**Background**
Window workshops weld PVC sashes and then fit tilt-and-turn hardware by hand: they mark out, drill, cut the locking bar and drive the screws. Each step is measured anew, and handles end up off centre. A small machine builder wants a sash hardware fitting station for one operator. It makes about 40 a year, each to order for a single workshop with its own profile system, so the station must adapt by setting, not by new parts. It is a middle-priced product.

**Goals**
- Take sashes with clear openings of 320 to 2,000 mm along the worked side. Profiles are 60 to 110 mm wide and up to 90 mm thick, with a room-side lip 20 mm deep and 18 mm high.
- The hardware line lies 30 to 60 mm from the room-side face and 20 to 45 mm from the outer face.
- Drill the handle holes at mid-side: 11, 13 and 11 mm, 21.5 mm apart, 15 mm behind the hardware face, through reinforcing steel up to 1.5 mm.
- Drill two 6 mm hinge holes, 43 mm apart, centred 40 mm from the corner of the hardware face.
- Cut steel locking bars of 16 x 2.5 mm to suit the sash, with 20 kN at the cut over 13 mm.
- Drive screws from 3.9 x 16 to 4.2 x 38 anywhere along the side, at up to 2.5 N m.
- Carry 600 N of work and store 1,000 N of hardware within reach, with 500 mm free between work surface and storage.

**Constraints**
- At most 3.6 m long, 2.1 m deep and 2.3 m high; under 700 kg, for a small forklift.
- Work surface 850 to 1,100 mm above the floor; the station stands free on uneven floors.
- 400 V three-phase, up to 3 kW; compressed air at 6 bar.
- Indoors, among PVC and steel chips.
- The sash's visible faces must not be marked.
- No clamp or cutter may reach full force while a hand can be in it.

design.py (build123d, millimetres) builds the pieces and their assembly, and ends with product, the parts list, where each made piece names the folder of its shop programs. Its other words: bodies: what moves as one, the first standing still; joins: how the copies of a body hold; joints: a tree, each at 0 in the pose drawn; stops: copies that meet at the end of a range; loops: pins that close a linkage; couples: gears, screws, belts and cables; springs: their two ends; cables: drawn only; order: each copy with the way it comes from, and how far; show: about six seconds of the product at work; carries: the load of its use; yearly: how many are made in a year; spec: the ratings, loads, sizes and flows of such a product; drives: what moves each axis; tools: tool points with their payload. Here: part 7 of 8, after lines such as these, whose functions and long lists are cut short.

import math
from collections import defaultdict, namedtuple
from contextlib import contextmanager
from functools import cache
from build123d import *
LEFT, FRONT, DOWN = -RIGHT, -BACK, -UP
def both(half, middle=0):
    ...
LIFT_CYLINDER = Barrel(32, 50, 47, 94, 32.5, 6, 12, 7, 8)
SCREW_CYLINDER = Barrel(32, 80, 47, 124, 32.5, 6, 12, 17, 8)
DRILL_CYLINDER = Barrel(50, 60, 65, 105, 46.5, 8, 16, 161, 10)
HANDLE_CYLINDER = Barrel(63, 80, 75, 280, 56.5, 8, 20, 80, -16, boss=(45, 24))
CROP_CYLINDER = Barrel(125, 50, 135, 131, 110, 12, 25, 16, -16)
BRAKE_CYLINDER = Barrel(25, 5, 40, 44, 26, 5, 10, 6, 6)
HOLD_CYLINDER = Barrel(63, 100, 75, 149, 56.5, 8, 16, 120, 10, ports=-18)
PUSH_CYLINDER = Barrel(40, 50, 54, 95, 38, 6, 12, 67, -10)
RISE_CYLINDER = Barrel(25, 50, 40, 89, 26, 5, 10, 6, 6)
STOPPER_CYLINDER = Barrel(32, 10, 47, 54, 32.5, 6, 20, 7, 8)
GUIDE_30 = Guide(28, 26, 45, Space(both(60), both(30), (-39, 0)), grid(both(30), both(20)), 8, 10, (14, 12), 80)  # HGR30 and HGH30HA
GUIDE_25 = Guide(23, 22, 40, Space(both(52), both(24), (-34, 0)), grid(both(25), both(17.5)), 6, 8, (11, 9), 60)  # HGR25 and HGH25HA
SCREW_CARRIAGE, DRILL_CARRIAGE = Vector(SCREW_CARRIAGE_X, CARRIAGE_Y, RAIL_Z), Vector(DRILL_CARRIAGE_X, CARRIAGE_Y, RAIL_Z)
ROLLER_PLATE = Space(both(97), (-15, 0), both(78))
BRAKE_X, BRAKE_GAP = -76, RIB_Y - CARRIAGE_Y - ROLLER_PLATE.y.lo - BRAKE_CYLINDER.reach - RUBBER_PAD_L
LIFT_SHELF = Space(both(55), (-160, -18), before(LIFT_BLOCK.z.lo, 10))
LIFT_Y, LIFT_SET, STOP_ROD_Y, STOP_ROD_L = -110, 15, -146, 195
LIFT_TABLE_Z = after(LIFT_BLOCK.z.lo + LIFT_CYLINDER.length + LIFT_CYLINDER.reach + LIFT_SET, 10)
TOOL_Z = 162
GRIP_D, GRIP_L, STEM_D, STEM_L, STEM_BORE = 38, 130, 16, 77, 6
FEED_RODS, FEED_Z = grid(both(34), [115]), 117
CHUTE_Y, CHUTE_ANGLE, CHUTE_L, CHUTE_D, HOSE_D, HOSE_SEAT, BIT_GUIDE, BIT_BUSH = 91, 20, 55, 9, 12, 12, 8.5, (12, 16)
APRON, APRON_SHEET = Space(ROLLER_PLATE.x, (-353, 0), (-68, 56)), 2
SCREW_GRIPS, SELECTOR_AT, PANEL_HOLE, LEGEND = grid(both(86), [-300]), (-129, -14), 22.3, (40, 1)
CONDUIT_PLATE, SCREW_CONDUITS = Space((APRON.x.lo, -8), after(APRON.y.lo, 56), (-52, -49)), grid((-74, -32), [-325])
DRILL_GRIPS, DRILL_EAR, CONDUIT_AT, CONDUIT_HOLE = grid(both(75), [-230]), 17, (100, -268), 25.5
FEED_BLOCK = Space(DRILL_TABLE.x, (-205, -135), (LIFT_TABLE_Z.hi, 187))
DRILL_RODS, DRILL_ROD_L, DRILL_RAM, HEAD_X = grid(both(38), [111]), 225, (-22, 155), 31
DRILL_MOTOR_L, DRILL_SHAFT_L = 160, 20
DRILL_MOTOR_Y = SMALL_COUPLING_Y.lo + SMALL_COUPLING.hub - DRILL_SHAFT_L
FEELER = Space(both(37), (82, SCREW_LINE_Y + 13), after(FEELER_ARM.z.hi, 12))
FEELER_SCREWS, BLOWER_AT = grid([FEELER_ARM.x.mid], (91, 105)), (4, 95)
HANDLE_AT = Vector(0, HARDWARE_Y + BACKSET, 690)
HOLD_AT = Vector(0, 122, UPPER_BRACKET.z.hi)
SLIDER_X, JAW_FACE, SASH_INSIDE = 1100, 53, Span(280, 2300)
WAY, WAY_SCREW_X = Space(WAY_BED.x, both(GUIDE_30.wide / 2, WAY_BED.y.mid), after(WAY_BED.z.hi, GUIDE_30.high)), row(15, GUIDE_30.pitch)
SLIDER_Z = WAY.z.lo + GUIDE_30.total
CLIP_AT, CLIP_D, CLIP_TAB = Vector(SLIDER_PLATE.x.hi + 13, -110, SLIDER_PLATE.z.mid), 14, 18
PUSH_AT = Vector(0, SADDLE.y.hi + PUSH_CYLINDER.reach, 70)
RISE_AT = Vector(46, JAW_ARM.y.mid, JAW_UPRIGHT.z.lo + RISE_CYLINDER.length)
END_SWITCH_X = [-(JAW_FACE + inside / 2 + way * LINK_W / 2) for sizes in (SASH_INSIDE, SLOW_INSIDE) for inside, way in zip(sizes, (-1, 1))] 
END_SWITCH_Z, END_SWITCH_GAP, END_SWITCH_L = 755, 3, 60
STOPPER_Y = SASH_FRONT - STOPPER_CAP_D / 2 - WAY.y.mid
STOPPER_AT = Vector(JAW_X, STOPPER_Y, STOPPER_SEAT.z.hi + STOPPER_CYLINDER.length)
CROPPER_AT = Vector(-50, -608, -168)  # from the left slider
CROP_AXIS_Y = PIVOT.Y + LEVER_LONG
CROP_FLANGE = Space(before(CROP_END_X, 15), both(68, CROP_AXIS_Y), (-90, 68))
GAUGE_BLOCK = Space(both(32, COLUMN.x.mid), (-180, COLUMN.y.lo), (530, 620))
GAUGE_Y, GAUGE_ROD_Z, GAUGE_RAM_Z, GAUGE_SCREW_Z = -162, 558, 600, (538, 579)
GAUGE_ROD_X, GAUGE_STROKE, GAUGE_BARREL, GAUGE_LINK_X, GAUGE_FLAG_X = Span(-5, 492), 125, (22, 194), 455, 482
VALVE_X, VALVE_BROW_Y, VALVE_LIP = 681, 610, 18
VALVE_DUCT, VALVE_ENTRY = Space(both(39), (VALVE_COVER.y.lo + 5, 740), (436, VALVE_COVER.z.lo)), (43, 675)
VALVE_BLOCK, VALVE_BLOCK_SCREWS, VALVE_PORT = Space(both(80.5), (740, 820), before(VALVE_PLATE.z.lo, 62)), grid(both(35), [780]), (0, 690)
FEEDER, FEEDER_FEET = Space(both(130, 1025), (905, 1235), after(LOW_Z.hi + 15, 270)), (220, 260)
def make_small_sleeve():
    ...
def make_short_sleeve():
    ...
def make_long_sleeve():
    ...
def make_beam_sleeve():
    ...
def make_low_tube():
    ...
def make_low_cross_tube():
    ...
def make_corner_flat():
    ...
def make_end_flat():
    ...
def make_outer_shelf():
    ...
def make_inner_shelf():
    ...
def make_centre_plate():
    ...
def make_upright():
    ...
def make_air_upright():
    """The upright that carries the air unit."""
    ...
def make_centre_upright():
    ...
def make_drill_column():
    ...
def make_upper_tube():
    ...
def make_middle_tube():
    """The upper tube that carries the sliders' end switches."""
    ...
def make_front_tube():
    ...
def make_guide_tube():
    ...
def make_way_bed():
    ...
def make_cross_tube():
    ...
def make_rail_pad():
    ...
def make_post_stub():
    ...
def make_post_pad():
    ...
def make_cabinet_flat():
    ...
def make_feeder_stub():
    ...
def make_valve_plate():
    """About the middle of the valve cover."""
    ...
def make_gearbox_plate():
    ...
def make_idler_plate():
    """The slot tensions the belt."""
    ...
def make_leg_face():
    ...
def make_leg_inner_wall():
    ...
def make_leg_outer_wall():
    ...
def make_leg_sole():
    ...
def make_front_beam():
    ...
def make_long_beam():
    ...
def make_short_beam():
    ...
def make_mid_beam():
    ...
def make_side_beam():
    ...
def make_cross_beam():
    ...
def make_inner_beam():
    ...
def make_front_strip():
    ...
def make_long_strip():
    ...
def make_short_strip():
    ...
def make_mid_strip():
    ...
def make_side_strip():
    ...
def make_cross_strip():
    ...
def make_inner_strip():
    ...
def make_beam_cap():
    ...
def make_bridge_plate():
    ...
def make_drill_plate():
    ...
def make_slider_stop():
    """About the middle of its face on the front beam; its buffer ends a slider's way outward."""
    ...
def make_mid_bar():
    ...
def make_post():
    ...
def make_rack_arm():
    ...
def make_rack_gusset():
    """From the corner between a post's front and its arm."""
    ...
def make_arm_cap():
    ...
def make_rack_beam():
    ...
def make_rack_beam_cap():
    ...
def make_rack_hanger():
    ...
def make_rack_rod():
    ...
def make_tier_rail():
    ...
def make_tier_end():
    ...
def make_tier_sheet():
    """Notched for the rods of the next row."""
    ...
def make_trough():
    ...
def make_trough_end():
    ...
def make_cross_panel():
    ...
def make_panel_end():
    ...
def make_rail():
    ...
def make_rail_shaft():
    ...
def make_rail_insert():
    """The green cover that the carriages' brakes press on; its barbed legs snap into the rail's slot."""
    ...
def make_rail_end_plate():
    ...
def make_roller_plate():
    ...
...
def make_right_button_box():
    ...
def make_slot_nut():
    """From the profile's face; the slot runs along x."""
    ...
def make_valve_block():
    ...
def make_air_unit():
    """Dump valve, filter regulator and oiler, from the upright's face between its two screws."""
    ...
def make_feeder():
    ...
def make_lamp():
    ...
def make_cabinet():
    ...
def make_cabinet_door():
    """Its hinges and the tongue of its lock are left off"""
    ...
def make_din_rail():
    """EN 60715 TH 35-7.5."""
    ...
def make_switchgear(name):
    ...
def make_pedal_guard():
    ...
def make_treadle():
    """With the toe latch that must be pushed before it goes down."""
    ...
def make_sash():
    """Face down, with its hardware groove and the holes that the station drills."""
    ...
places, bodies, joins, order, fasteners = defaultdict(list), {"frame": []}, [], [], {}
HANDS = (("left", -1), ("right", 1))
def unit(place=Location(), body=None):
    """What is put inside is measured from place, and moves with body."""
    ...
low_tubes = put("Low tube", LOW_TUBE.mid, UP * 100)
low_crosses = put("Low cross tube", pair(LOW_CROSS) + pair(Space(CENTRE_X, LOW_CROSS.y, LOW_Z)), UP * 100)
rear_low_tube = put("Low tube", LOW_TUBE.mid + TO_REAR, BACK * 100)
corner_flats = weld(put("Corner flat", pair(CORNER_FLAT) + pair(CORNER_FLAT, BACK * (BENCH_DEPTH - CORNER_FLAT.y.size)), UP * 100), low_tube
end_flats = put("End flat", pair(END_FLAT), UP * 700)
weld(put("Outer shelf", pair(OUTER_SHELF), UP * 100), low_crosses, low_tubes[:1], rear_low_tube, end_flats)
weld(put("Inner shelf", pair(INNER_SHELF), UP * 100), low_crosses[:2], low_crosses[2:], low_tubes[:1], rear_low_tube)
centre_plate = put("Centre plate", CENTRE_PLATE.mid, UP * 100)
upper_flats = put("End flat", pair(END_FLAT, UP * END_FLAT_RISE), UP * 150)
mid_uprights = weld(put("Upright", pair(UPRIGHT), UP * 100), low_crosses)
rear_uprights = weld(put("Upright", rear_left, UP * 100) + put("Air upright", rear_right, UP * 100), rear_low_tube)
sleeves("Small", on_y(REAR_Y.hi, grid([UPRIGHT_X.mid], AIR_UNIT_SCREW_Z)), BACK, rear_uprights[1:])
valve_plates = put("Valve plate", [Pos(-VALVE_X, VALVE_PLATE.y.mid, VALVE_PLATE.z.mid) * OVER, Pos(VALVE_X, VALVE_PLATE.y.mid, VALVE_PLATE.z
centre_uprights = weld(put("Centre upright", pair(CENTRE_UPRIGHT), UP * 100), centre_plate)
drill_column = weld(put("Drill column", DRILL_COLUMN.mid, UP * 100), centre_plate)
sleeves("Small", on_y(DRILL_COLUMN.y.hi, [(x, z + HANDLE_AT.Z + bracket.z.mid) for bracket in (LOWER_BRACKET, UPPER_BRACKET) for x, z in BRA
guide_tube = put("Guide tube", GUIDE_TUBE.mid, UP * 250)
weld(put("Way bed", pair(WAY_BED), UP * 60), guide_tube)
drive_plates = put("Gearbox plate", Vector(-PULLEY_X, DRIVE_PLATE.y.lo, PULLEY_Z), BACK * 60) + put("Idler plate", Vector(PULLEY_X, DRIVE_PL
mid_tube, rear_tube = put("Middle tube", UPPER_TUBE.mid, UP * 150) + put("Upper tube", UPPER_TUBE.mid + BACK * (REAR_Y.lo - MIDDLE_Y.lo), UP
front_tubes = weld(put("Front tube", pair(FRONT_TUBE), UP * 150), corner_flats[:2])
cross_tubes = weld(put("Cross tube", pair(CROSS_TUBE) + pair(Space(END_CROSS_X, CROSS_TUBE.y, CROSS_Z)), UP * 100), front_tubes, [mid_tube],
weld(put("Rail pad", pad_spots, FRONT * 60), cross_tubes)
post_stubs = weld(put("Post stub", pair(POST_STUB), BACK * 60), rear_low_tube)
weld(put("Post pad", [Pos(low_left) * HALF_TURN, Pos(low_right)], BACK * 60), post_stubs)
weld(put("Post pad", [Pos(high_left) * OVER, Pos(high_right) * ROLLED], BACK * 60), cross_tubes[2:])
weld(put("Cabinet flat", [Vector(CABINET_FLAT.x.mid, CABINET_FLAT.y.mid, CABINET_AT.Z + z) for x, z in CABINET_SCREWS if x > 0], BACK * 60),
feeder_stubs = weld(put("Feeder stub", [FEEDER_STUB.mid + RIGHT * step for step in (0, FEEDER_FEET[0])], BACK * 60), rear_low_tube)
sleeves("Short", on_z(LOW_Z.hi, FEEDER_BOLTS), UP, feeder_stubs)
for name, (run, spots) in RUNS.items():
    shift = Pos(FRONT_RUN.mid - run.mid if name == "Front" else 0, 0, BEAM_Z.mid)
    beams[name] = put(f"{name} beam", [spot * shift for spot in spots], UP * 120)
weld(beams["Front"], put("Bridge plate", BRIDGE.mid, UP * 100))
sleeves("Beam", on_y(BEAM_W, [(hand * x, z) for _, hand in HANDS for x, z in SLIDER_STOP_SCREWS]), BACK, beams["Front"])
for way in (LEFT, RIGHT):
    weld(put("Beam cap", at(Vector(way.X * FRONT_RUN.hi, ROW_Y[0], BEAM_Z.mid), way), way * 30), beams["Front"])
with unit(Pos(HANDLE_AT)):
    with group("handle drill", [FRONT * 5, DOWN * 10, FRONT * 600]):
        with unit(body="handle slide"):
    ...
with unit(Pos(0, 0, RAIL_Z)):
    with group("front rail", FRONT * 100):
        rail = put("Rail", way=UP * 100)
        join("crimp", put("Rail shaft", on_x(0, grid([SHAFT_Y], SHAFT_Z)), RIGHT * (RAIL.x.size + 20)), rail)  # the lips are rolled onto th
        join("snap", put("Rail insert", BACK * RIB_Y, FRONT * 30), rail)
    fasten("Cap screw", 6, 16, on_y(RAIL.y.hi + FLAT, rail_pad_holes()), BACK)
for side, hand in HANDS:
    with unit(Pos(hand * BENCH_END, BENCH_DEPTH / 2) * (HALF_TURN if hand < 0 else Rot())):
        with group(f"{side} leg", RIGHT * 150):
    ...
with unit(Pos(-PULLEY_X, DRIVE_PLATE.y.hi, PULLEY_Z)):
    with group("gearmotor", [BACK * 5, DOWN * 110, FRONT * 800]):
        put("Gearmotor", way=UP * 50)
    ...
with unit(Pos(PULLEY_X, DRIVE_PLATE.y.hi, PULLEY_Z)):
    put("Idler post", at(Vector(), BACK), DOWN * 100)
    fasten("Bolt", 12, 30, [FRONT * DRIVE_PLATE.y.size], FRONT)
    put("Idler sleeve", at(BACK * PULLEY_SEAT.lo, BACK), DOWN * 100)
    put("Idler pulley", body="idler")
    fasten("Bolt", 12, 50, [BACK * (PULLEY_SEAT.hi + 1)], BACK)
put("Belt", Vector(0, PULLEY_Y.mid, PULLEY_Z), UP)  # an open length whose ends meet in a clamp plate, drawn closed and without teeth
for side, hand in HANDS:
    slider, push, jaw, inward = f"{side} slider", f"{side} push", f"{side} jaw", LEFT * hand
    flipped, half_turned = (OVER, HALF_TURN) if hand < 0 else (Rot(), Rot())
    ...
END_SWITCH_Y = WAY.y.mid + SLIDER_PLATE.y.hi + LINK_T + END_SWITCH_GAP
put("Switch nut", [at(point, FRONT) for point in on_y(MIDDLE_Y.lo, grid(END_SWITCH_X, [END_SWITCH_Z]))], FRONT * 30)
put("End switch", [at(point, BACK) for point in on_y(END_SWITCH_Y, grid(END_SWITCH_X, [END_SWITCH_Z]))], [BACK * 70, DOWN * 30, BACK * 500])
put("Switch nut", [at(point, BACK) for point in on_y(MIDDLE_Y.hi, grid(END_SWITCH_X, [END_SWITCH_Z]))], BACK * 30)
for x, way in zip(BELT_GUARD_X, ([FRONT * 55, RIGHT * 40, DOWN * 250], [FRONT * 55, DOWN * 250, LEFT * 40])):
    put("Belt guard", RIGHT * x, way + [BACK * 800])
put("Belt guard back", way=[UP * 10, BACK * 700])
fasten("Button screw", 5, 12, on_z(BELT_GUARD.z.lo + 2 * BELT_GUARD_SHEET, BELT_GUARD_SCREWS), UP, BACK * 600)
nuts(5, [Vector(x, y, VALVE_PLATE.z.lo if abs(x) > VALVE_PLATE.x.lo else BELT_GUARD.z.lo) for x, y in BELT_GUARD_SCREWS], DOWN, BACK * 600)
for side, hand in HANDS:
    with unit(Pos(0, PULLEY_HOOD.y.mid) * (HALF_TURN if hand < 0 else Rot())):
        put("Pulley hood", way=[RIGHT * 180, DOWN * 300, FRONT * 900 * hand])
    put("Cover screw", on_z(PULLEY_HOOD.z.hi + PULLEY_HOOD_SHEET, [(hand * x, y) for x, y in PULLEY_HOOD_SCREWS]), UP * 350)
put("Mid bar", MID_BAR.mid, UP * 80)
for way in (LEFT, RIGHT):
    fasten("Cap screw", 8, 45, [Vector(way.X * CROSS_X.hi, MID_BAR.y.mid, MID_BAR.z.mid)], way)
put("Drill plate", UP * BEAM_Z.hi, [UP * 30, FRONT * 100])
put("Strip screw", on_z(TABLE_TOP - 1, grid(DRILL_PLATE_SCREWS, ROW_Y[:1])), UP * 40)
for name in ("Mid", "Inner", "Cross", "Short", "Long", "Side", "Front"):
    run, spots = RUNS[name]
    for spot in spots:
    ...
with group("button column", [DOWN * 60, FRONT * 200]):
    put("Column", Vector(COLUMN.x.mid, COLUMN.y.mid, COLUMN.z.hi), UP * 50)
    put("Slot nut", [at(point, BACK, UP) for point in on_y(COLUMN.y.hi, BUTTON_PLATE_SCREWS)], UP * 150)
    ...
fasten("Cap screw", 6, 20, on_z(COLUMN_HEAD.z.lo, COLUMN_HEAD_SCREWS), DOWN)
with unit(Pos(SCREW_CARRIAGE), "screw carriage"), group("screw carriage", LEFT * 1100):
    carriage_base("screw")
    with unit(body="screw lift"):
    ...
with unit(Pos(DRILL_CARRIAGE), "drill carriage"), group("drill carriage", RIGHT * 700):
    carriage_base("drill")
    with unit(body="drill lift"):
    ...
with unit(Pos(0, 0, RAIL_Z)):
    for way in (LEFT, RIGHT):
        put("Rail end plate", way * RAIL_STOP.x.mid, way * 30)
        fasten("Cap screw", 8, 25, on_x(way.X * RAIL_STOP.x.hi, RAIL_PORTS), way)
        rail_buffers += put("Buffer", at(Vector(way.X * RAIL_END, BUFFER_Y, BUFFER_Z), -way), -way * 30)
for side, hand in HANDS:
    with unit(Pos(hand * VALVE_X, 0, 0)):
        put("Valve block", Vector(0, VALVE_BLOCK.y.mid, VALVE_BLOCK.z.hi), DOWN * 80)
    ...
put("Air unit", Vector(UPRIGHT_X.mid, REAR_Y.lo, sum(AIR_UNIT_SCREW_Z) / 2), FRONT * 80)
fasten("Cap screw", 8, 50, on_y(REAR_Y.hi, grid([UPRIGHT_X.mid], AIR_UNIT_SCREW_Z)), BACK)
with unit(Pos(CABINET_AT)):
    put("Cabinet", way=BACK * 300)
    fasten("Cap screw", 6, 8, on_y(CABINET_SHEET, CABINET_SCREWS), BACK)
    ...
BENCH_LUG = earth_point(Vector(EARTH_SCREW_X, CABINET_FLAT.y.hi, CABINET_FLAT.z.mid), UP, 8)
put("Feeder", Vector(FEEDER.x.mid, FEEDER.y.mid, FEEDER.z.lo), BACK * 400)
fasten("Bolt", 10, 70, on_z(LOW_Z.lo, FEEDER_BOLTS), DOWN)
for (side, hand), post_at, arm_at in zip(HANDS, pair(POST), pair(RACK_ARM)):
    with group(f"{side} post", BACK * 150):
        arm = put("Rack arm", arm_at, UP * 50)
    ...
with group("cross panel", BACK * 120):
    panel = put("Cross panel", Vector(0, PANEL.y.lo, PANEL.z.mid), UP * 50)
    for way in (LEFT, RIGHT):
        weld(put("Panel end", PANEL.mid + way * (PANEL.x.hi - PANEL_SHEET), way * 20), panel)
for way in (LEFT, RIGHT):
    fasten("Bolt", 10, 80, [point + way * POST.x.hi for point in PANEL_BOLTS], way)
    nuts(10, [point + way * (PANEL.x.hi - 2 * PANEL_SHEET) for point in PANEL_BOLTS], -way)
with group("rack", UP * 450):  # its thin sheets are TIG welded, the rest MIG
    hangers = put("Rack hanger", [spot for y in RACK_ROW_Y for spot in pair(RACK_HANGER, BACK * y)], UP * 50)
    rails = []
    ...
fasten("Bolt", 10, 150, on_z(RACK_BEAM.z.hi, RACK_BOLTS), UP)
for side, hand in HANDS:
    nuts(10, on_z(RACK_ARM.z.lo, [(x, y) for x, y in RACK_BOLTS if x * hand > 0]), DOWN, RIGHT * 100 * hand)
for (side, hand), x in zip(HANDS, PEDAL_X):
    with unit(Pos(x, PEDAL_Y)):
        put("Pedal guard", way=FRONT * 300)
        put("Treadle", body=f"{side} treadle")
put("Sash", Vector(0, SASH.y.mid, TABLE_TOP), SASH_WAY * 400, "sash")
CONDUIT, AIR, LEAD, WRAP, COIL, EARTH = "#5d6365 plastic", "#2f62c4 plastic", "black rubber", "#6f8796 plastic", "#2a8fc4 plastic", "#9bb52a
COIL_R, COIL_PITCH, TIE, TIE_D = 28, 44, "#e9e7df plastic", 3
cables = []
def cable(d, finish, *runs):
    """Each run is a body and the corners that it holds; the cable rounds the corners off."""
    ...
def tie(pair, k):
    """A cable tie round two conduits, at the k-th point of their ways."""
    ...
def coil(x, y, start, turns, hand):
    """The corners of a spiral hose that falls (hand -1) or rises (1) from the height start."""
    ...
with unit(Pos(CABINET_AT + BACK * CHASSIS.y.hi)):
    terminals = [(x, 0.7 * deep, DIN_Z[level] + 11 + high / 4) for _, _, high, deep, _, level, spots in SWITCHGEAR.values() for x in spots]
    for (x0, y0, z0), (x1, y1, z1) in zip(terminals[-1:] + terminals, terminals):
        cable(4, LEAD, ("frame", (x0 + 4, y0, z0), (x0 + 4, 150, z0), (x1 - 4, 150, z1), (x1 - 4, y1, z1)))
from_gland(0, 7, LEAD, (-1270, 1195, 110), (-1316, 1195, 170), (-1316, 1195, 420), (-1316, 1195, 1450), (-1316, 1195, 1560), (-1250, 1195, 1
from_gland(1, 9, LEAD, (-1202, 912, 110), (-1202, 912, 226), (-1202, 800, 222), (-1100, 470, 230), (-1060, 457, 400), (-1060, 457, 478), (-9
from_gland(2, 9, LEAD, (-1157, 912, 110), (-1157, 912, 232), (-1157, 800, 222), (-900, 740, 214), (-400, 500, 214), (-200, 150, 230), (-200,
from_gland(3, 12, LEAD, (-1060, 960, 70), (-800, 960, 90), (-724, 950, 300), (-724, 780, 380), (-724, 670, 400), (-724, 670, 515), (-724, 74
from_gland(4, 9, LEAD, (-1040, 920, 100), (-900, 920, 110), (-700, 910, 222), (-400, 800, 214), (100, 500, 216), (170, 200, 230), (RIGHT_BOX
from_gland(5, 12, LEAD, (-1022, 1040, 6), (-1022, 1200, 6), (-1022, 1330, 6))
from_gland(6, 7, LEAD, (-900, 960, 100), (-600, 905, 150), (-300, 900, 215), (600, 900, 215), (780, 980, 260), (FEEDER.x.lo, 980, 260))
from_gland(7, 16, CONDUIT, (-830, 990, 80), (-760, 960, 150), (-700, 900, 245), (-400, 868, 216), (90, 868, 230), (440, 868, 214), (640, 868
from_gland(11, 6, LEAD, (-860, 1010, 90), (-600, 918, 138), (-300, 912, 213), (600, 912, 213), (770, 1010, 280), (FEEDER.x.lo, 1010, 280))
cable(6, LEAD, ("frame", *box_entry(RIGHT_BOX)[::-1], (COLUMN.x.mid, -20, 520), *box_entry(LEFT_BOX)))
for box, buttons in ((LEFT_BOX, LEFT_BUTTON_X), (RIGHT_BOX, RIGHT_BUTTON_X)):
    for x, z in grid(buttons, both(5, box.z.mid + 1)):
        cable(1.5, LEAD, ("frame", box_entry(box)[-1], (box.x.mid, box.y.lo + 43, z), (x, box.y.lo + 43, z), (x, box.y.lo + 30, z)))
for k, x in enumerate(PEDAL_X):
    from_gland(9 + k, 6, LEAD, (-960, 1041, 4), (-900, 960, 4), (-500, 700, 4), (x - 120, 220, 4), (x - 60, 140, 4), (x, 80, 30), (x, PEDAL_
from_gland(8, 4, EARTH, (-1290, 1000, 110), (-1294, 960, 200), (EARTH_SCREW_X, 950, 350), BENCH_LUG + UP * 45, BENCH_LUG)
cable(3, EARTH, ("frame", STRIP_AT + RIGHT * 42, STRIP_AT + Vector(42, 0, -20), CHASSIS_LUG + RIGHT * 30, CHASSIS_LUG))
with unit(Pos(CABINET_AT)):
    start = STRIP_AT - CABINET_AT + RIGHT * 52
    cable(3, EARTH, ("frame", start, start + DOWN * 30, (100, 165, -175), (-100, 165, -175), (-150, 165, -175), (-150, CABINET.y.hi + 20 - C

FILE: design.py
for x in END_SWITCH_X:
    corners = [(x - 120, 700, 730), (-600, 720, 725)] if x > -VALVE_X else [(x + 120, 690, 700), (-800, 720, 680)]
    cable(4, LEAD, ("frame", (x, END_SWITCH_Y + END_SWITCH_L, END_SWITCH_Z), (x, 680, END_SWITCH_Z), *corners, (-676, 704, 640), (-676, 704, 530), (-676, 740, 530)))

# Air supply and trunk
cable(14, "#a8503f rubber", ("frame", (1330, 1330, 7), (1330, 900, 7), (1300, 650, 7), (1150, 600, 7), (1060, 760, 7), (1080, 950, 7), (1200, 990, 100), (1230, 900, 400), (1180, 822, 580), (1020, 822, 580)))
cable(12, AIR, ("frame", (855, 822, 580), (800, 822, 580), (740, 690, 640), (690, 680, 620), (690, 680, 515), (690, 740, 515)))
cable(12, AIR, ("frame", (855, 808, 600), (760, 808, 600), (540, 820, 600), (480, 845, 240), (100, 845, 250), (-480, 845, 240), (-540, 800, 600), (-630, 690, 640), (-690, 680, 620), (-690, 680, 515), (-690, 740, 515)))
cable(8, AIR, ("frame", (855, 805, 572), (790, 805, 572), (780, 960, 572), (780, 960, 440), (FEEDER.x.lo, 960, 440)))
cable(5, LEAD, ("frame", (855, 836, 600), (790, 836, 610), (730, 700, 620), (694, 698, 610), (694, 698, 530), (694, 740, 530)))

# Conduits to the carriages and the cropper
DUCT_X, DUCT_Z = VALVE_X - VALVE_ENTRY[0], VALVE_DUCT.z.mid


def from_valves(x):
    return [(math.copysign(max(abs(x), DUCT_X), x), VALVE_BLOCK.y.lo, 510), (x, 660, DUCT_Z - 2), (x, 620, DUCT_Z - 2), (x, 425, DUCT_Z - 5)]


cable(26, CONDUIT, ("frame", *from_valves(DUCT_X), (575, 420, 275), (378, 330, 250), (230, 230, 330), (130, 140, 400), (65, -30, 410), (55, -40, 240),
                    (200, -90, 190), (270, -20, 30), (420, 15, 14), (600, 23, 14), (760, -40, 14), (900, -200, 14), (990, -380, 14)), ("drill lift", (1080, -480, 220), (1140, -430, 560), (1158, -408, 760), DRILL_CARRIAGE + Vector(*CONDUIT_AT, LIFT_TABLE_Z.lo - 8)))
for d, step, spot in zip((24, 18), (0, 23), SCREW_CONDUITS):
    gland = SCREW_CARRIAGE + Vector(*spot, CONDUIT_PLATE.z.lo - 8)
    cable(d, CONDUIT, ("frame", *from_valves(step - DUCT_X - 4), (step - 560, 425, 270 + step), (-259, 300, 256 + step), (-110, 200, 290 + step), (step - 30, 100, 390), (20 + step, -45, 395),
                       (15 + step, -55, 240), (step - 20, -160, 213), (step - 65, -270, 176), (step - 135, -370, 105), (-250, -430 - step, 12), (-400, -490 - step, 12), (-520, -510 - step, 12)),
          ("screw carriage", (step - 640, -540, 130), (step - 720, -535, 300), (step - 690, -520, 570), gland + DOWN * 150, gland))
screw_conduits = cables[-2:]
for k in (8, 10, 14, 15, 16, 17):
    tie(screw_conduits, k)
cable(CLIP_D, CONDUIT, ("frame", *from_valves(-DUCT_X - 22), (-590, 445, 255), (-259, 320, 244), (-110, 190, 290), (-40, 70, 360), (0, -20, 340), (-10, -30, 250),
                    (-151, -60, 190), (-310, -10, 50), (-430, -10, 7), (-560, 130, 7), (-750, 240, 7), (-930, 175, 7), (-1100, 107, 7)),
      ("left slider", (-1240, -60, 20), (-1320, -70, 280), (-1240, -285, 520), (-1120, -295, 640), (-1050, -240, 712), (-1050, -100, 708), (-1140, 130, 690), (-1175, 280, 650), (-1175, 280, 796), (-1175, 280, 800)))
for x, y, z in zip((-975, -1020), (-300, -120), port_z(CROP_CYLINDER)):
    port = Vector(CROP_FLANGE.x.lo + z, CROP_AXIS_Y + CROP_CYLINDER.side / 2 + 9, -5) + CROPPER_AT + Vector(-SLIDER_X, WAY.y.mid, SLIDER_Z)
    cable(8, COIL, ("left slider", port, port + DOWN * 80, port + DOWN * 180, (x - 90, y - 30, 420), (x - 65, y - 40, 610), (x + COIL_R, y - 40, 605), *coil(x, y, 590, 11, -1)),
          ("frame", *coil(x - 10, y + 2 * COIL_R + 10, 110, 11, 1), (x + 18, y + 150, 600), (-760, 200, 520), *from_valves(-DUCT_X - 16)[::-1]))
cable(12, "clear", ("frame", (FEEDER.x.lo, 1050, 400), (700, 1050, 400), (500, 880, 250), (250, 600, 215), (150, 200, 230), (90, 0, 330), (65, -55, 250), (25, -165, 200), (-20, -275, 163), (-95, -380, 92), (-240, -478, 6), (-400, -535, 6), (-530, -555, 6)),
      ("screw lift", (-660, -550, 130), (-742, -545, 300), (-722, -530, 500), (-712, -545, 610), (-860, -525, 700), (-890, -535, 900), (-885, -550, 1060), (-790, -490, 1120)),
      ("nose", SCREW_CARRIAGE + CHUTE_MOUTH + CHUTE_WAY * 150, SCREW_CARRIAGE + CHUTE_MOUTH - CHUTE_WAY * (HOSE_SEAT - 1)))

# Wrapped loops to the hold-down, the handle drill and the right slider, and their tubes
cable(20, WRAP, ("frame", (668, 700, 520), (690, 690, 715), (515, 650, 715), (542, 640, 529), (456, 640, 405), (340, 640, 365), (237, 640, 400), (160, 640, 510), (60, 640, 700), (55, 640, 850), (55, 400, 850)))
for z, port, corners in zip((873, 866), port_z(HOLD_CYLINDER), ([(80, 128, 873)], [(78, 150, 864), (64, 122, 856), (64, 128, 800), (64, 128, 738)])):
    cable(6, AIR, ("frame", (55, 400, z - 18), (55, 350, z - 18), (80, 310, z), (80, 200, z), *corners, HANDLE_AT + HOLD_AT + Vector(HOLD_CYLINDER.side / 2 + 5, HOLD_CYLINDER.ports, port)))
cable(20, WRAP, ("frame", (-668, 700, 520), (-690, 690, 715), (-515, 650, 715), (-512, 640, 538), (-443, 640, 470), (-351, 640, 450), (-100, 560, 450), (145, 460, 450), (145, 300, 450)))
for x, corners in ((140, [(120, 215, 548), (50, 215, 548)]), (150, [(190, 215, 340), (130, 215, 282), (50, 215, 282)])):
    cable(6, AIR, ("frame", (x, 300, 450), (x, 240, 450), *corners))
for x, port in ((140, GAUGE_BLOCK.x.hi + 11), (150, GAUGE_BLOCK.x.hi + GAUGE_BARREL[1] - 11)):
    cable(6, AIR, ("frame", (x, 300, 456), (x + 10, 200, 470), (port + 70, -40, 560), (port + 60, GAUGE_Y, 620), (port + 5, GAUGE_Y, 620)))
cable(CLIP_D, WRAP, ("frame", (720, 660, 510), (722, 650, 400), (770, 480, 385), (880, 330, 395)), ("right slider", (1040, 280, 420), (1100, 280, 560), (1175, 280, 660), (1175, 280, 765), (1175, 280, 800)))
for side, hand in HANDS:
    with unit(Pos(hand * SLIDER_X, WAY.y.mid, SLIDER_Z)):
        for k, step in enumerate(both(2)):
            x, y = hand * CLIP_AT.X, CLIP_AT.Y + step
            port = PUSH_AT.Y - port_z(PUSH_CYLINDER)[k]
            cable(4, AIR, (f"{side} slider", (x, y, 20), (x, y, PUSH_AT.Z + step), (hand * 70, port, PUSH_AT.Z + step), (hand * 34, port, PUSH_AT.Z)))
            port = RISE_AT.Z + port_z(RISE_CYLINDER)[k]
            cable(4, AIR, (f"{side} slider", (x, y, 20), (x, y, 55), (x, -135, 85)), (f"{side} push", (x, -240, port), (hand * RISE_AT.X, -240, port), (hand * RISE_AT.X, RISE_AT.Y - 27, port)))
            port = STOPPER_AT.Z + port_z(STOPPER_CYLINDER)[k]
            cable(4, AIR, (f"{side} slider", (x, y, 20), (x, y, 40), (hand * 70, -150, 10 + step), (hand * 70, -280, 8 + step), (hand * (52 + step), -335, -50), (hand * (52 + step), -405, -50), (hand * 48, -420, -5 + step),
                           (hand * (step - 8), -444, 40), (hand * (step - 8), -444, 135 - step), (-hand * 138, -444, 135 - step), (-hand * 138, STOPPER_Y, port), (-hand * 121, STOPPER_Y, port)))

# On the screw carriage, from the glands
with unit(Pos(SCREW_CARRIAGE)):
    ends, more_ends = ([(*spot, CONDUIT_PLATE.z.lo - 8), (*spot, CONDUIT_PLATE.z.lo - 4), (*spot, -8)] for spot in SCREW_CONDUITS)
    body = "screw carriage"
    for z in port_z(LIFT_CYLINDER):
        level = LIFT_SHELF.z.hi + LIFT_CYLINDER.length + z
        cable(4, AIR, (body, *ends, (0, -250, 10), (31, -170, level), (31, LIFT_Y - 5, level)))
    for z in port_z(BRAKE_CYLINDER):
        cable(4, AIR, (body, *ends, (-80, -250, 0), (-88, -90, -26), (BRAKE_X - 14, ROLLER_PLATE.y.lo + z - 14, -26), (BRAKE_X - 5, ROLLER_PLATE.y.lo + z, -26)))
    cable(4, AIR, (body, *ends, (25, -325, 20)), ("screw lift", (40, -290, 85), (32, -230, FEED_Z), (32, -197, FEED_Z)))
    cable(4, "#2f8a55 plastic", (body, *more_ends, (0, -325, -8), (0, -385, -15), (0, -395, 40)), ("screw lift", (-12, -372, 110), (6, -331, FEED_Z), (26, -316, FEED_Z), (31, -307, FEED_Z)))
    cable(8, AIR, (body, *more_ends, (-37, -200, 10), (-38, -195, 85)), ("screw slide", (-40, -300, 85), (-42, -294, TOOL_Z), (-6, -294, TOOL_Z)))
    laser, behind = ((LASER_PLACE * Pos(LASER_REAR + FRONT * gap)).position for gap in (0, 25))
    cable(3, LEAD, (body, *ends, (42, -270, 10)), ("screw lift", (42, -270, 150), (44, -200, 187), (44, -80, 187), (44, -40, 187)), ("nose", behind, laser))
    cable(3, LEAD, (body, *ends, (40, -220, -14), (45, *SELECTOR_AT), (APRON.x.hi + APRON_SHEET + LEGEND[1] - 30, *SELECTOR_AT)))
    for x, y in SCREW_GRIPS:
        cable(3, LEAD, (body, *ends, (x, y, -5), (x, y, 30), (x, y, APRON.z.hi + STEM_L + GRIP_L - 16)))

# On the drill carriage, from the gland
with unit(Pos(DRILL_CARRIAGE)):
    ends, body = [(*CONDUIT_AT, LIFT_TABLE_Z.lo - 8), (*CONDUIT_AT, 140)], "drill lift"
    cable(10, AIR, (body, *ends, (100, -290, 200), (110, -360, 195)), ("drill slide", (115, -405, 185), (HEAD_X, -405, TOOL_Z), (HEAD_X, DRILL_MOTOR_Y - DRILL_MOTOR_L - 12, TOOL_Z)))
    for z in port_z(DRILL_CYLINDER):
        cable(4, AIR, (body, *ends, (70, -275, 200), (20, FEED_BLOCK.y.lo + z - 4, 196), (DRILL_RAM[0] + 5, FEED_BLOCK.y.lo + z, 196)))
    cable(4, AIR, (body, *ends, (45, -262, 215), (25, -150, 235), (BLOWER_AT[0], 30, 260), (*BLOWER_AT, 260), (*BLOWER_AT, FEELER.z.hi + 21)))
    for z in port_z(LIFT_CYLINDER):
        level = LIFT_SHELF.z.hi + LIFT_CYLINDER.length + z
        cable(4, AIR, (body, *ends, (140, -225, 140), (120, -190, 70)), ("drill carriage", (31, -175, level), (31, LIFT_Y - 5, level)))
    for z in port_z(BRAKE_CYLINDER):
        cable(4, AIR, (body, *ends, (145, -270, 140), (140, -230, 50)), ("drill carriage", (-40, -190, 0), (-100, -110, -26), (BRAKE_X - 14, ROLLER_PLATE.y.lo + z - 14, -26), (BRAKE_X - 5, ROLLER_PLATE.y.lo + z, -26)))
    for x, y in DRILL_GRIPS:
        cable(3, LEAD, (body, *ends, (140, -255, 135), (135, -235, 35), (x, y, 30), (x, y, 70), (x, y, LIFT_TABLE_Z.hi + STEM_L + GRIP_L - 16)))


def copies(name, piece):
    return [place * piece for place in places[name]]


if __name__ == "__main__":
    assembly = Compound(children=[
        *copies("Low tube", make_low_tube()),  # Low tube
        *copies("Low cross tube", make_low_cross_tube()),  # Low cross tube
        *copies("Corner flat", make_corner_flat()),  # Corner flat
        *copies("End flat", make_end_flat()),  # End flat
        *copies("Outer shelf", make_outer_shelf()),  # Outer shelf
        *copies("Inner shelf", make_inner_shelf()),  # Inner shelf
        *copies("Centre plate", make_centre_plate()),  # Centre plate
        *copies("Upright", make_upright()),  # Upright
        *copies("Air upright", make_air_upright()),  # Air upright
        *copies("Small sleeve", make_small_sleeve()),  # Small sleeve
        *copies("Valve plate", make_valve_plate()),  # Valve plate
        *copies("Centre upright", make_centre_upright()),  # Centre upright
        *copies("Drill column", make_drill_column()),  # Drill column
        *copies("Guide tube", make_guide_tube()),  # Guide tube
        *copies("Way bed", make_way_bed()),  # Way bed
        *copies("Gearbox plate", make_gearbox_plate()),  # Gearbox plate
        *copies("Idler plate", make_idler_plate()),  # Idler plate
        *copies("Middle tube", make_middle_tube()),  # Middle tube
        *copies("Upper tube", make_upper_tube()),  # Upper tube
        *copies("Front tube", make_front_tube()),  # Front tube
        *copies("Cross tube", make_cross_tube()),  # Cross tube
        *copies("Rail pad", make_rail_pad()),  # Rail pad
        *copies("Post stub", make_post_stub()),  # Post stub
        *copies("Post pad", make_post_pad()),  # Post pad
        *copies("Cabinet flat", make_cabinet_flat()),  # Cabinet flat
        *copies("Feeder stub", make_feeder_stub()),  # Feeder stub
        *copies("Short sleeve", make_short_sleeve()),  # Short sleeve
        *copies("Long beam", make_long_beam()),  # Long beam
        *copies("Side beam", make_side_beam()),  # Side beam
        *copies("Cross beam", make_cross_beam()),  # Cross beam
        *copies("Short beam", make_short_beam()),  # Short beam
        *copies("Inner beam", make_inner_beam()),  # Inner beam
        *copies("Mid beam", make_mid_beam()),  # Mid beam
        *copies("Front beam", make_front_beam()),  # Front beam
        *copies("Bridge plate", make_bridge_plate()),  # Bridge plate
        *copies("Beam sleeve", make_beam_sleeve()),  # Beam sleeve
        *copies("Beam cap", make_beam_cap()),  # Beam cap
        *copies("Handle motor", make_handle_motor()),  # Handle motor
        *copies("Handle motor shaft", make_handle_motor_shaft()),  # Handle motor shaft
        *copies("Motor plate", make_motor_plate()),  # Motor plate
        *copies("Large coupling", make_large_coupling()),  # Large coupling
        *copies("Gear case", make_gear_case()),  # Gear case
        *copies("Rear needle bearing", make_rear_needle_bearing()),  # Rear needle bearing
        *copies("Thrust bearing", make_thrust_bearing()),  # Thrust bearing
        *copies("Case dowel", make_case_dowel()),  # Case dowel
        *copies("Outer spindle", make_outer_spindle()),  # Outer spindle
        *copies("Centre spindle", make_centre_spindle()),  # Centre spindle
        *copies("Gear lid", make_gear_lid()),  # Gear lid
        *copies("Front needle bearing", make_front_needle_bearing()),  # Front needle bearing
        *copies("Lip seal", make_lip_seal()),  # Lip seal
        *copies("Case plate", make_case_plate()),  # Case plate
        *copies("Spindle key", make_spindle_key()),  # Spindle key
        *copies("Coupling guard", make_coupling_guard()),  # Coupling guard
        *copies("Cheek", make_cheek()),  # Cheek
        *copies("Guide block", make_guide_block()),  # Guide block
        *copies("Big bush", make_big_bush()),  # Big bush
        *copies("Lower bracket", make_lower_bracket()),  # Lower bracket
        *copies("Handle cylinder", cylinder(HANDLE_CYLINDER)),  # Handle cylinder
        *copies("Handle piston", piston(HANDLE_CYLINDER)),  # Handle piston
        *copies("Handle rod", make_handle_rod()),  # Handle rod
        *copies("Upper bracket", make_upper_bracket()),  # Upper bracket
        *copies("Depth stud", make_depth_stud()),  # Depth stud
        *copies("Knurled nut", make_knurled_nut()),  # Knurled nut
        *copies("Lock nut", make_lock_nut()),  # Lock nut
        *copies("Handle side drill", make_handle_side_drill()),  # Handle side drill
        *copies("Handle centre drill", make_handle_centre_drill()),  # Handle centre drill
        *copies("Hold guide", make_hold_guide()),  # Hold guide
        *copies("Hold plate", make_hold_plate()),  # Hold plate
        *copies("Hold cylinder", cylinder(HOLD_CYLINDER)),  # Hold cylinder
        *copies("Hold piston", piston(HOLD_CYLINDER)),  # Hold piston
        *copies("Fork pad", make_fork_pad()),  # Fork pad
        *copies("Fork", make_fork()),  # Fork
        *copies("Hold rod", make_hold_rod()),  # Hold rod
        *copies("Fork stud", make_fork_stud()),  # Fork stud
        *copies("Dome nut", make_dome_nut()),  # Dome nut
        *copies("Rail", make_rail()),  # Rail
        *copies("Rail shaft", make_rail_shaft()),  # Rail shaft
        *copies("Rail insert", make_rail_insert()),  # Rail insert
        *copies("Leg inner wall", make_leg_inner_wall()),  # Leg inner wall
        *copies("Leg nut", make_leg_nut()),  # Leg nut
        *copies("Leg sole", make_leg_sole()),  # Leg sole
        *copies("Foot nut", make_foot_nut()),  # Foot nut
        *copies("Leg outer wall", make_leg_outer_wall()),  # Leg outer wall
        *copies("Leg face", make_leg_face()),  # Leg face
        *copies("Foot", make_foot()),  # Foot
        *copies("Gearmotor", make_gearmotor()),  # Gearmotor
        *copies("Gearmotor shaft", make_gearmotor_shaft()),  # Gearmotor shaft
        *copies("Drive pulley", make_drive_pulley()),  # Drive pulley
        *copies("Idler post", make_idler_post()),  # Idler post
        *copies("Idler sleeve", make_idler_sleeve()),  # Idler sleeve
        *copies("Idler pulley", make_idler_pulley()),  # Idler pulley
        *copies("Belt", make_belt()),  # Belt
        *copies("Way", make_way()),  # Way
        *copies("Ball block", ball_block(GUIDE_30)),  # Ball block
        *copies("Slider plate", make_slider_plate()),  # Slider plate
        *copies("Rubber pad", make_rubber_pad()),  # Rubber pad
        *copies("Cable clip", make_cable_clip()),  # Cable clip
        *copies("Push way", make_push_way()),  # Push way
        *copies("Push block", ball_block(GUIDE_30)),  # Push block
        *copies("Saddle", make_saddle()),  # Saddle
        *copies("Jaw upright", make_jaw_upright()),  # Jaw upright
        *copies("Rise way", make_rise_way()),  # Rise way
        *copies("Rise block", ball_block(GUIDE_25)),  # Rise block
        *copies("Rise shelf", make_rise_shelf()),  # Rise shelf
        *copies("Rise cylinder", cylinder(RISE_CYLINDER)),  # Rise cylinder
        *copies("Rise piston", piston(RISE_CYLINDER)),  # Rise piston
        *copies("Jaw arm", make_jaw_arm()),  # Jaw arm
        *copies("Push bracket", make_push_bracket()),  # Push bracket
        *copies("Push cylinder", cylinder(PUSH_CYLINDER)),  # Push cylinder
        *copies("Push piston", piston(PUSH_CYLINDER)),  # Push piston
        *copies("Jaw riser", make_jaw_riser()),  # Jaw riser
        *copies("Jaw block", make_jaw_block()),  # Jaw block
        *copies("Pad nut", make_pad_nut()),  # Pad nut
        *copies("Jaw pad", make_jaw_pad()),  # Jaw pad
        *copies("Long pad rod", make_long_pad_rod()),  # Long pad rod
        *copies("Pad rod", make_pad_rod()),  # Pad rod
        *copies("Belt plate", make_belt_plate()),  # Belt plate
        *copies("Belt bar", make_belt_bar()),  # Belt bar
        *copies("Link flange", make_link_flange()),  # Link flange
        *copies("Left belt link", make_left_belt_link()),  # Left belt link
        *copies("Arm spacer", make_arm_spacer()),  # Arm spacer
        *copies("Carrier arm", make_carrier_arm()),  # Carrier arm
        *copies("Stopper post", make_stopper_post()),  # Stopper post
        *copies("Cropper body", make_cropper_body()),  # Cropper body
        *copies("Die dowel", make_die_dowel()),  # Die dowel
        *copies("Pivot pin", make_pivot_pin()),  # Pivot pin
        *copies("Punch", make_punch()),  # Punch

        *copies("Pusher", make_pusher()),  # Pusher
        *copies("Cropper lever", make_cropper_lever()),  # Cropper lever
        *copies("Lever bush", make_lever_bush()),  # Lever bush
        *copies("Cropper lid", make_cropper_lid()),  # Cropper lid
        *copies("Grease nipple", make_grease_nipple()),  # Grease nipple
        *copies("Slug plate", make_slug_plate()),  # Slug plate
        *copies("Slug chute", make_slug_chute()),  # Slug chute
        *copies("Slug cap", make_slug_cap()),  # Slug cap
        *copies("Die", make_die()),  # Die
        *copies("Cropper flange", make_cropper_flange()),  # Cropper flange
        *copies("Crop cylinder", cylinder(CROP_CYLINDER)),  # Crop cylinder
        *copies("Crop piston", piston(CROP_CYLINDER)),  # Crop piston
        *copies("Cropper cover", make_cropper_cover()),  # Cropper cover
        *copies("Cropper cover end", make_cropper_cover_end()),  # Cropper cover end
        *copies("Cropper hanger", make_cropper_hanger()),  # Cropper hanger
        *copies("Stopper seat", make_stopper_seat()),  # Stopper seat
        *copies("Wear pad", make_wear_pad()),  # Wear pad
        *copies("Stopper cylinder", cylinder(STOPPER_CYLINDER)),  # Stopper cylinder
        *copies("Stopper piston", piston(STOPPER_CYLINDER)),  # Stopper piston
        *copies("Stopper cap", make_stopper_cap()),  # Stopper cap
        *copies("Slider stop", make_slider_stop()),  # Slider stop
        *copies("Buffer", make_buffer()),  # Buffer
        *copies("Right belt link", make_right_belt_link()),  # Right belt link
        *copies("Link shim", make_link_shim()),  # Link shim
        *copies("Short carrier arm", make_short_carrier_arm()),  # Short carrier arm
        *copies("Arm packer", make_arm_packer()),  # Arm packer
        *copies("Stop arm", make_stop_arm()),  # Stop arm
        *copies("Stop hanger", make_stop_hanger()),  # Stop hanger
        *copies("Stop rod", make_stop_rod()),  # Stop rod
        *copies("Flag collar", make_flag_collar()),  # Flag collar
        *copies("Stop flag", make_stop_flag()),  # Stop flag
        *copies("Wave washer", make_wave_washer()),  # Wave washer
        *copies("Flag nut", make_flag_nut()),  # Flag nut
        *copies("Switch nut", make_switch_nut()),  # Switch nut
        *copies("End switch", make_end_switch()),  # End switch
        *copies("Belt guard", make_belt_guard()),  # Belt guard
        *copies("Belt guard back", make_belt_guard_back()),  # Belt guard back
        *copies("Pulley hood", make_pulley_hood()),  # Pulley hood
        *copies("Cover screw", make_cover_screw()),  # Cover screw
        *copies("Mid bar", make_mid_bar()),  # Mid bar
        *copies("Drill plate", make_drill_plate()),  # Drill plate
        *copies("Strip screw", make_strip_screw()),  # Strip screw
        *copies("Collar screw", make_collar_screw()),  # Collar screw
        *copies("Mid strip", make_mid_strip()),  # Mid strip
        *copies("Inner strip", make_inner_strip()),  # Inner strip
        *copies("Cross strip", make_cross_strip()),  # Cross strip
        *copies("Short strip", make_short_strip()),  # Short strip
        *copies("Long strip", make_long_strip()),  # Long strip
        *copies("Side strip", make_side_strip()),  # Side strip
        *copies("Front strip", make_front_strip()),  # Front strip
        *copies("Column", make_column()),  # Column
        *copies("Slot nut", make_slot_nut()),  # Slot nut
        *copies("Column head", make_column_head()),  # Column head
        *copies("Column pin", make_column_pin()),  # Column pin
        *copies("Button plate", make_button_plate()),  # Button plate
        *copies("Left button box", make_left_button_box()),  # Left button box
        *copies("Green button", make_green_button()),  # Green button
        *copies("Selector", make_selector()),  # Selector
        *copies("Yellow button", make_yellow_button()),  # Yellow button
        *copies("Right button box", make_right_button_box()),  # Right button box
        *copies("Red button", make_red_button()),  # Red button
        *copies("Stop button", make_stop_button()),  # Stop button
        *copies("Gauge block", make_gauge_block()),  # Gauge block
        *copies("Gauge cylinder", make_gauge_cylinder()),  # Gauge cylinder
        *copies("Gauge piston", make_gauge_piston()),  # Gauge piston
        *copies("Gauge link", make_gauge_link()),  # Gauge link
        *copies("Gauge rod", make_gauge_rod()),  # Gauge rod
        *copies("Handle flag", make_handle_flag()),  # Handle flag
        *copies("Roller plate", make_roller_plate()),  # Roller plate
        *copies("Eccentric stud", make_eccentric_stud()),  # Eccentric stud
        *copies("Roller inner ring", make_roller_inner_ring()),  # Roller inner ring
        *copies("Roller", make_roller()),  # Roller
        *copies("Roller shim", make_roller_shim()),  # Roller shim
        *copies("Roller stud", make_roller_stud()),  # Roller stud
        *copies("Brake cylinder", cylinder(BRAKE_CYLINDER)),  # Brake cylinder
        *copies("Brake piston", piston(BRAKE_CYLINDER)),  # Brake piston
        *copies("Lift block", make_lift_block()),  # Lift block
        *copies("Lift shelf", make_lift_shelf()),  # Lift shelf
        *copies("Lift cylinder", cylinder(LIFT_CYLINDER)),  # Lift cylinder
        *copies("Lift piston", piston(LIFT_CYLINDER)),  # Lift piston
        *copies("Screw table", make_screw_table()),  # Screw table
        *copies("End block", make_end_block()),  # End block
        *copies("Rod yoke", make_rod_yoke()),  # Rod yoke
        *copies("Lift rod", make_lift_rod()),  # Lift rod
        *copies("Stop stud", make_stop_stud()),  # Stop stud
        *copies("Screw cylinder", cylinder(SCREW_CYLINDER)),  # Screw cylinder
        *copies("Screw piston", piston(SCREW_CYLINDER)),  # Screw piston
        *copies("Tool slide", make_tool_slide()),  # Tool slide
        *copies("Bush", make_bush()),  # Bush
        *copies("Nose bush", make_nose_bush()),  # Nose bush
        *copies("Feed rod", make_feed_rod()),  # Feed rod
        *copies("Nose arm", make_nose_arm()),  # Nose arm
        *copies("Nose yoke", make_nose_yoke()),  # Nose yoke
        *copies("Nose rod", make_nose_rod()),  # Nose rod
        *copies("Receiver", make_receiver()),  # Receiver
        *copies("Bit bush", make_bit_bush()),  # Bit bush
        *copies("Nosepiece", make_nosepiece()),  # Nosepiece
        *copies("Laser post", make_laser_post()),  # Laser post
        *copies("Laser", make_laser()),  # Laser
        *copies("Nose spring", make_nose_spring()),  # Nose spring
        *copies("Nose washer", make_nose_washer()),  # Nose washer
        *copies("Screwdriver", make_screwdriver()),  # Screwdriver
        *copies("Chuck", make_chuck()),  # Chuck
        *copies("Bit magnet", make_bit_magnet()),  # Bit magnet
        *copies("Bit", make_bit()),  # Bit
        *copies("Hood", make_hood()),  # Hood
        *copies("Hood side", make_hood_side()),  # Hood side
        *copies("Grip arm", make_grip_arm()),  # Grip arm
        *copies("Left apron", make_left_apron()),  # Left apron
        *copies("Right apron", make_right_apron()),  # Right apron
        *copies("Apron top", make_apron_top()),  # Apron top
        *copies("Conduit plate", make_conduit_plate()),  # Conduit plate
        *copies("Conduit gland", make_conduit_gland()),  # Conduit gland
        *copies("Gland nut", make_gland_nut()),  # Gland nut
        *copies("Grip stem", make_grip_stem()),  # Grip stem
        *copies("Grip", make_grip()),  # Grip
        *copies("Grip button", make_grip_button()),  # Grip button
        *copies("Legend plate", make_legend_plate()),  # Legend plate
        *copies("Selector nut", make_selector_nut()),  # Selector nut
        *copies("Bumper", make_bumper()),  # Bumper
        *copies("Drill table", make_drill_table()),  # Drill table
        *copies("Feed block", make_feed_block()),  # Feed block
        *copies("Drill cylinder", cylinder(DRILL_CYLINDER)),  # Drill cylinder
        *copies("Drill piston", piston(DRILL_CYLINDER)),  # Drill piston
        *copies("Drive pinion", make_drive_pinion()),  # Drive pinion
        *copies("Sealing cap", make_sealing_cap()),  # Sealing cap
        *copies("Head plate", make_head_plate()),  # Head plate
        *copies("Hinge drill", make_hinge_drill()),  # Hinge drill
        *copies("Small coupling", make_small_coupling()),  # Small coupling
        *copies("Motor holder", make_motor_holder()),  # Motor holder
        *copies("Drill motor", make_drill_motor()),  # Drill motor
        *copies("Drill motor shaft", make_drill_motor_shaft()),  # Drill motor shaft
        *copies("Drill rod", make_drill_rod()),  # Drill rod
        *copies("Feeler arm", make_feeler_arm()),  # Feeler arm
        *copies("Feeler pad", make_feeler_pad()),  # Feeler pad
        *copies("Blower", make_blower()),  # Blower
        *copies("Feeler tip", make_feeler_tip()),  # Feeler tip
        *copies("Pin core", make_pin_core()),  # Pin core
        *copies("Corner pin", make_corner_pin()),  # Corner pin
        *copies("Stem nut", make_stem_nut()),  # Stem nut
        *copies("Rail end plate", make_rail_end_plate()),  # Rail end plate
        *copies("Valve block", make_valve_block()),  # Valve block
        *copies("Valve cover", make_valve_cover()),  # Valve cover
        *copies("Valve cover side", make_valve_cover_side()),  # Valve cover side
        *copies("Valve duct", make_valve_duct()),  # Valve duct
        *copies("Edge grommet", make_edge_grommet()),  # Edge grommet
        *copies("Air unit", make_air_unit()),  # Air unit
        *copies("Cabinet", make_cabinet()),  # Cabinet
        *copies("Chassis plate", make_chassis_plate()),  # Chassis plate
        *copies("DIN rail", make_din_rail()),  # DIN rail
        *copies("Lock washer", make_lock_washer()),  # Lock washer
        *copies("Earth lug", make_earth_lug()),  # Earth lug
        *copies("Isolator", make_switchgear("Isolator")),  # Isolator
        *copies("Motor breaker", make_switchgear("Motor breaker")),  # Motor breaker
        *copies("Circuit breaker", make_switchgear("Circuit breaker")),  # Circuit breaker
        *copies("Contactor", make_switchgear("Contactor")),  # Contactor
        *copies("Safety relay", make_switchgear("Safety relay")),  # Safety relay
        *copies("Expansion", make_switchgear("Expansion")),  # Expansion
        *copies("Controller", make_switchgear("Controller")),  # Controller
        *copies("Inverter", make_switchgear("Inverter")),  # Inverter
        *copies("Power supply", make_switchgear("Power supply")),  # Power supply
        *copies("Signal strip", make_switchgear("Signal strip")),  # Signal strip
        *copies("Terminal strip", make_switchgear("Terminal strip")),  # Terminal strip
        *copies("Cabinet door", make_cabinet_door()),  # Cabinet door
        *copies("Feeder", make_feeder()),  # Feeder
        *copies("Rack arm", make_rack_arm()),  # Rack arm
        *copies("Post", make_post()),  # Post
        *copies("Rack gusset", make_rack_gusset()),  # Rack gusset
        *copies("Long sleeve", make_long_sleeve()),  # Long sleeve
        *copies("Arm cap", make_arm_cap()),  # Arm cap
        *copies("Cross panel", make_cross_panel()),  # Cross panel
        *copies("Panel end", make_panel_end()),  # Panel end
        *copies("Rack hanger", make_rack_hanger()),  # Rack hanger
        *copies("Tier rail", make_tier_rail()),  # Tier rail
        *copies("Tier end", make_tier_end()),  # Tier end
        *copies("Tier sheet", make_tier_sheet()),  # Tier sheet
        *copies("Rack rod", make_rack_rod()),  # Rack rod
        *copies("Rack beam", make_rack_beam()),  # Rack beam
        *copies("Rack beam cap", make_rack_beam_cap()),  # Rack beam cap
        *copies("Trough end", make_trough_end()),  # Trough end
        *copies("Trough", make_trough()),  # Trough
        *copies("Lamp", make_lamp()),  # Lamp
        *copies("Pedal guard", make_pedal_guard()),  # Pedal guard
        *copies("Treadle", make_treadle()),  # Treadle
        *copies("Sash", make_sash()),  # Sash
        *copies("Bolt M6x50", make_bolt(6, 50)),  # Bolt M6x50
        *copies("Bolt M6x60", make_bolt(6, 60)),  # Bolt M6x60
        *copies("Bolt M6x90", make_bolt(6, 90)),  # Bolt M6x90
        *copies("Bolt M10x20", make_bolt(10, 20)),  # Bolt M10x20
        *copies("Bolt M10x70", make_bolt(10, 70)),  # Bolt M10x70
        *copies("Bolt M10x80", make_bolt(10, 80)),  # Bolt M10x80
        *copies("Bolt M10x100", make_bolt(10, 100)),  # Bolt M10x100
        *copies("Bolt M10x150", make_bolt(10, 150)),  # Bolt M10x150
        *copies("Bolt M12x30", make_bolt(12, 30)),  # Bolt M12x30
        *copies("Bolt M12x50", make_bolt(12, 50)),  # Bolt M12x50
        *copies("Button screw M4x8", make_button_screw(4, 8)),  # Button screw M4x8
        *copies("Button screw M4x10", make_button_screw(4, 10)),  # Button screw M4x10
        *copies("Button screw M4x12", make_button_screw(4, 12)),  # Button screw M4x12
        *copies("Button screw M5x10", make_button_screw(5, 10)),  # Button screw M5x10
        *copies("Button screw M5x12", make_button_screw(5, 12)),  # Button screw M5x12
        *copies("Button screw M6x8", make_button_screw(6, 8)),  # Button screw M6x8
        *copies("Button screw M6x10", make_button_screw(6, 10)),  # Button screw M6x10
        *copies("Button screw M6x12", make_button_screw(6, 12)),  # Button screw M6x12
        *copies("Button screw M6x25", make_button_screw(6, 25)),  # Button screw M6x25
        *copies("Cap screw M5x12", make_cap_screw(5, 12)),  # Cap screw M5x12
        *copies("Cap screw M5x16", make_cap_screw(5, 16)),  # Cap screw M5x16
        *copies("Cap screw M5x25", make_cap_screw(5, 25)),  # Cap screw M5x25
        *copies("Cap screw M5x60", make_cap_screw(5, 60)),  # Cap screw M5x60
        *copies("Cap screw M6x8", make_cap_screw(6, 8)),  # Cap screw M6x8
        *copies("Cap screw M6x12", make_cap_screw(6, 12)),  # Cap screw M6x12
        *copies("Cap screw M6x16", make_cap_screw(6, 16)),  # Cap screw M6x16
        *copies("Cap screw M6x20", make_cap_screw(6, 20)),  # Cap screw M6x20
        *copies("Cap screw M6x25", make_cap_screw(6, 25)),  # Cap screw M6x25
        *copies("Cap screw M6x30", make_cap_screw(6, 30)),  # Cap screw M6x30
        *copies("Cap screw M6x35", make_cap_screw(6, 35)),  # Cap screw M6x35
        *copies("Cap screw M6x80", make_cap_screw(6, 80)),  # Cap screw M6x80
        *copies("Cap screw M8x25", make_cap_screw(8, 25)),  # Cap screw M8x25
        *copies("Cap screw M8x30", make_cap_screw(8, 30)),  # Cap screw M8x30
        *copies("Cap screw M8x45", make_cap_screw(8, 45)),  # Cap screw M8x45
        *copies("Cap screw M8x50", make_cap_screw(8, 50)),  # Cap screw M8x50
        *copies("Cap screw M8x55", make_cap_screw(8, 55)),  # Cap screw M8x55
        *copies("Cap screw M8x65", make_cap_screw(8, 65)),  # Cap screw M8x65
        *copies("Cap screw M8x75", make_cap_screw(8, 75)),  # Cap screw M8x75
        *copies("Cap screw M8x90", make_cap_screw(8, 90)),  # Cap screw M8x90
        *copies("Cap screw M8x100", make_cap_screw(8, 100)),  # Cap screw M8x100
        *copies("Cap screw M10x30", make_cap_screw(10, 30)),  # Cap screw M10x30
        *copies("Cap screw M10x35", make_cap_screw(10, 35)),  # Cap screw M10x35
        *copies("Cap screw M10x110", make_cap_screw(10, 110)),  # Cap screw M10x110
        *copies("Cap screw M12x40", make_cap_screw(12, 40)),  # Cap screw M12x40
        *copies("Nut M4", make_nut(4)),  # Nut M4
        *copies("Nut M5", make_nut(5)),  # Nut M5
        *copies("Nut M6", make_nut(6)),  # Nut M6
        *copies("Nut M10", make_nut(10)),  # Nut M10
        *copies("Nut M16", make_nut(16)),  # Nut M16
        *copies("Set screw M4x4", make_set_screw(4, 4)),  # Set screw M4x4
        *copies("Set screw M4x6", make_set_screw(4, 6)),  # Set screw M4x6
        *copies("Set screw M4x8", make_set_screw(4, 8)),  # Set screw M4x8
        *copies("Set screw M5x6", make_set_screw(5, 6)),  # Set screw M5x6
        *copies("Set screw M6x6", make_set_screw(6, 6)),  # Set screw M6x6
        *copies("Set screw M6x10", make_set_screw(6, 10)),  # Set screw M6x10
        *copies("Set screw M6x12", make_set_screw(6, 12)),  # Set screw M6x12
        *copies("Set screw M6x16", make_set_screw(6, 16)),  # Set screw M6x16
        *copies("Set screw M8x12", make_set_screw(8, 12)),  # Set screw M8x12
        *copies("Sunk screw M4x16", make_sunk_screw(4, 16)),  # Sunk screw M4x16
        *copies("Sunk screw M5x16", make_sunk_screw(5, 16)),  # Sunk screw M5x16
        *copies("Sunk screw M5x20", make_sunk_screw(5, 20)),  # Sunk screw M5x20
        *copies("Sunk screw M5x25", make_sunk_screw(5, 25)),  # Sunk screw M5x25
        *copies("Sunk screw M6x20", make_sunk_screw(6, 20)),  # Sunk screw M6x20
        *copies("Sunk screw M6x25", make_sunk_screw(6, 25)),  # Sunk screw M6x25
        *copies("Sunk screw M6x30", make_sunk_screw(6, 30)),  # Sunk screw M6x30
        *copies("Sunk screw M6x40", make_sunk_screw(6, 40)),  # Sunk screw M6x40
        *copies("Sunk screw M6x65", make_sunk_screw(6, 65)),  # Sunk screw M6x65
        *copies("Sunk screw M8x20", make_sunk_screw(8, 20)),  # Sunk screw M8x20
        *copies("Sunk screw M8x25", make_sunk_screw(8, 25)),  # Sunk screw M8x25
        *copies("Sunk screw M8x30", make_sunk_screw(8, 30)),  # Sunk screw M8x30
        *copies("Sunk screw M8x35", make_sunk_screw(8, 35)),  # Sunk screw M8x35
        *copies("Sunk screw M8x45", make_sunk_screw(8, 45)),  # Sunk screw M8x45
    ])
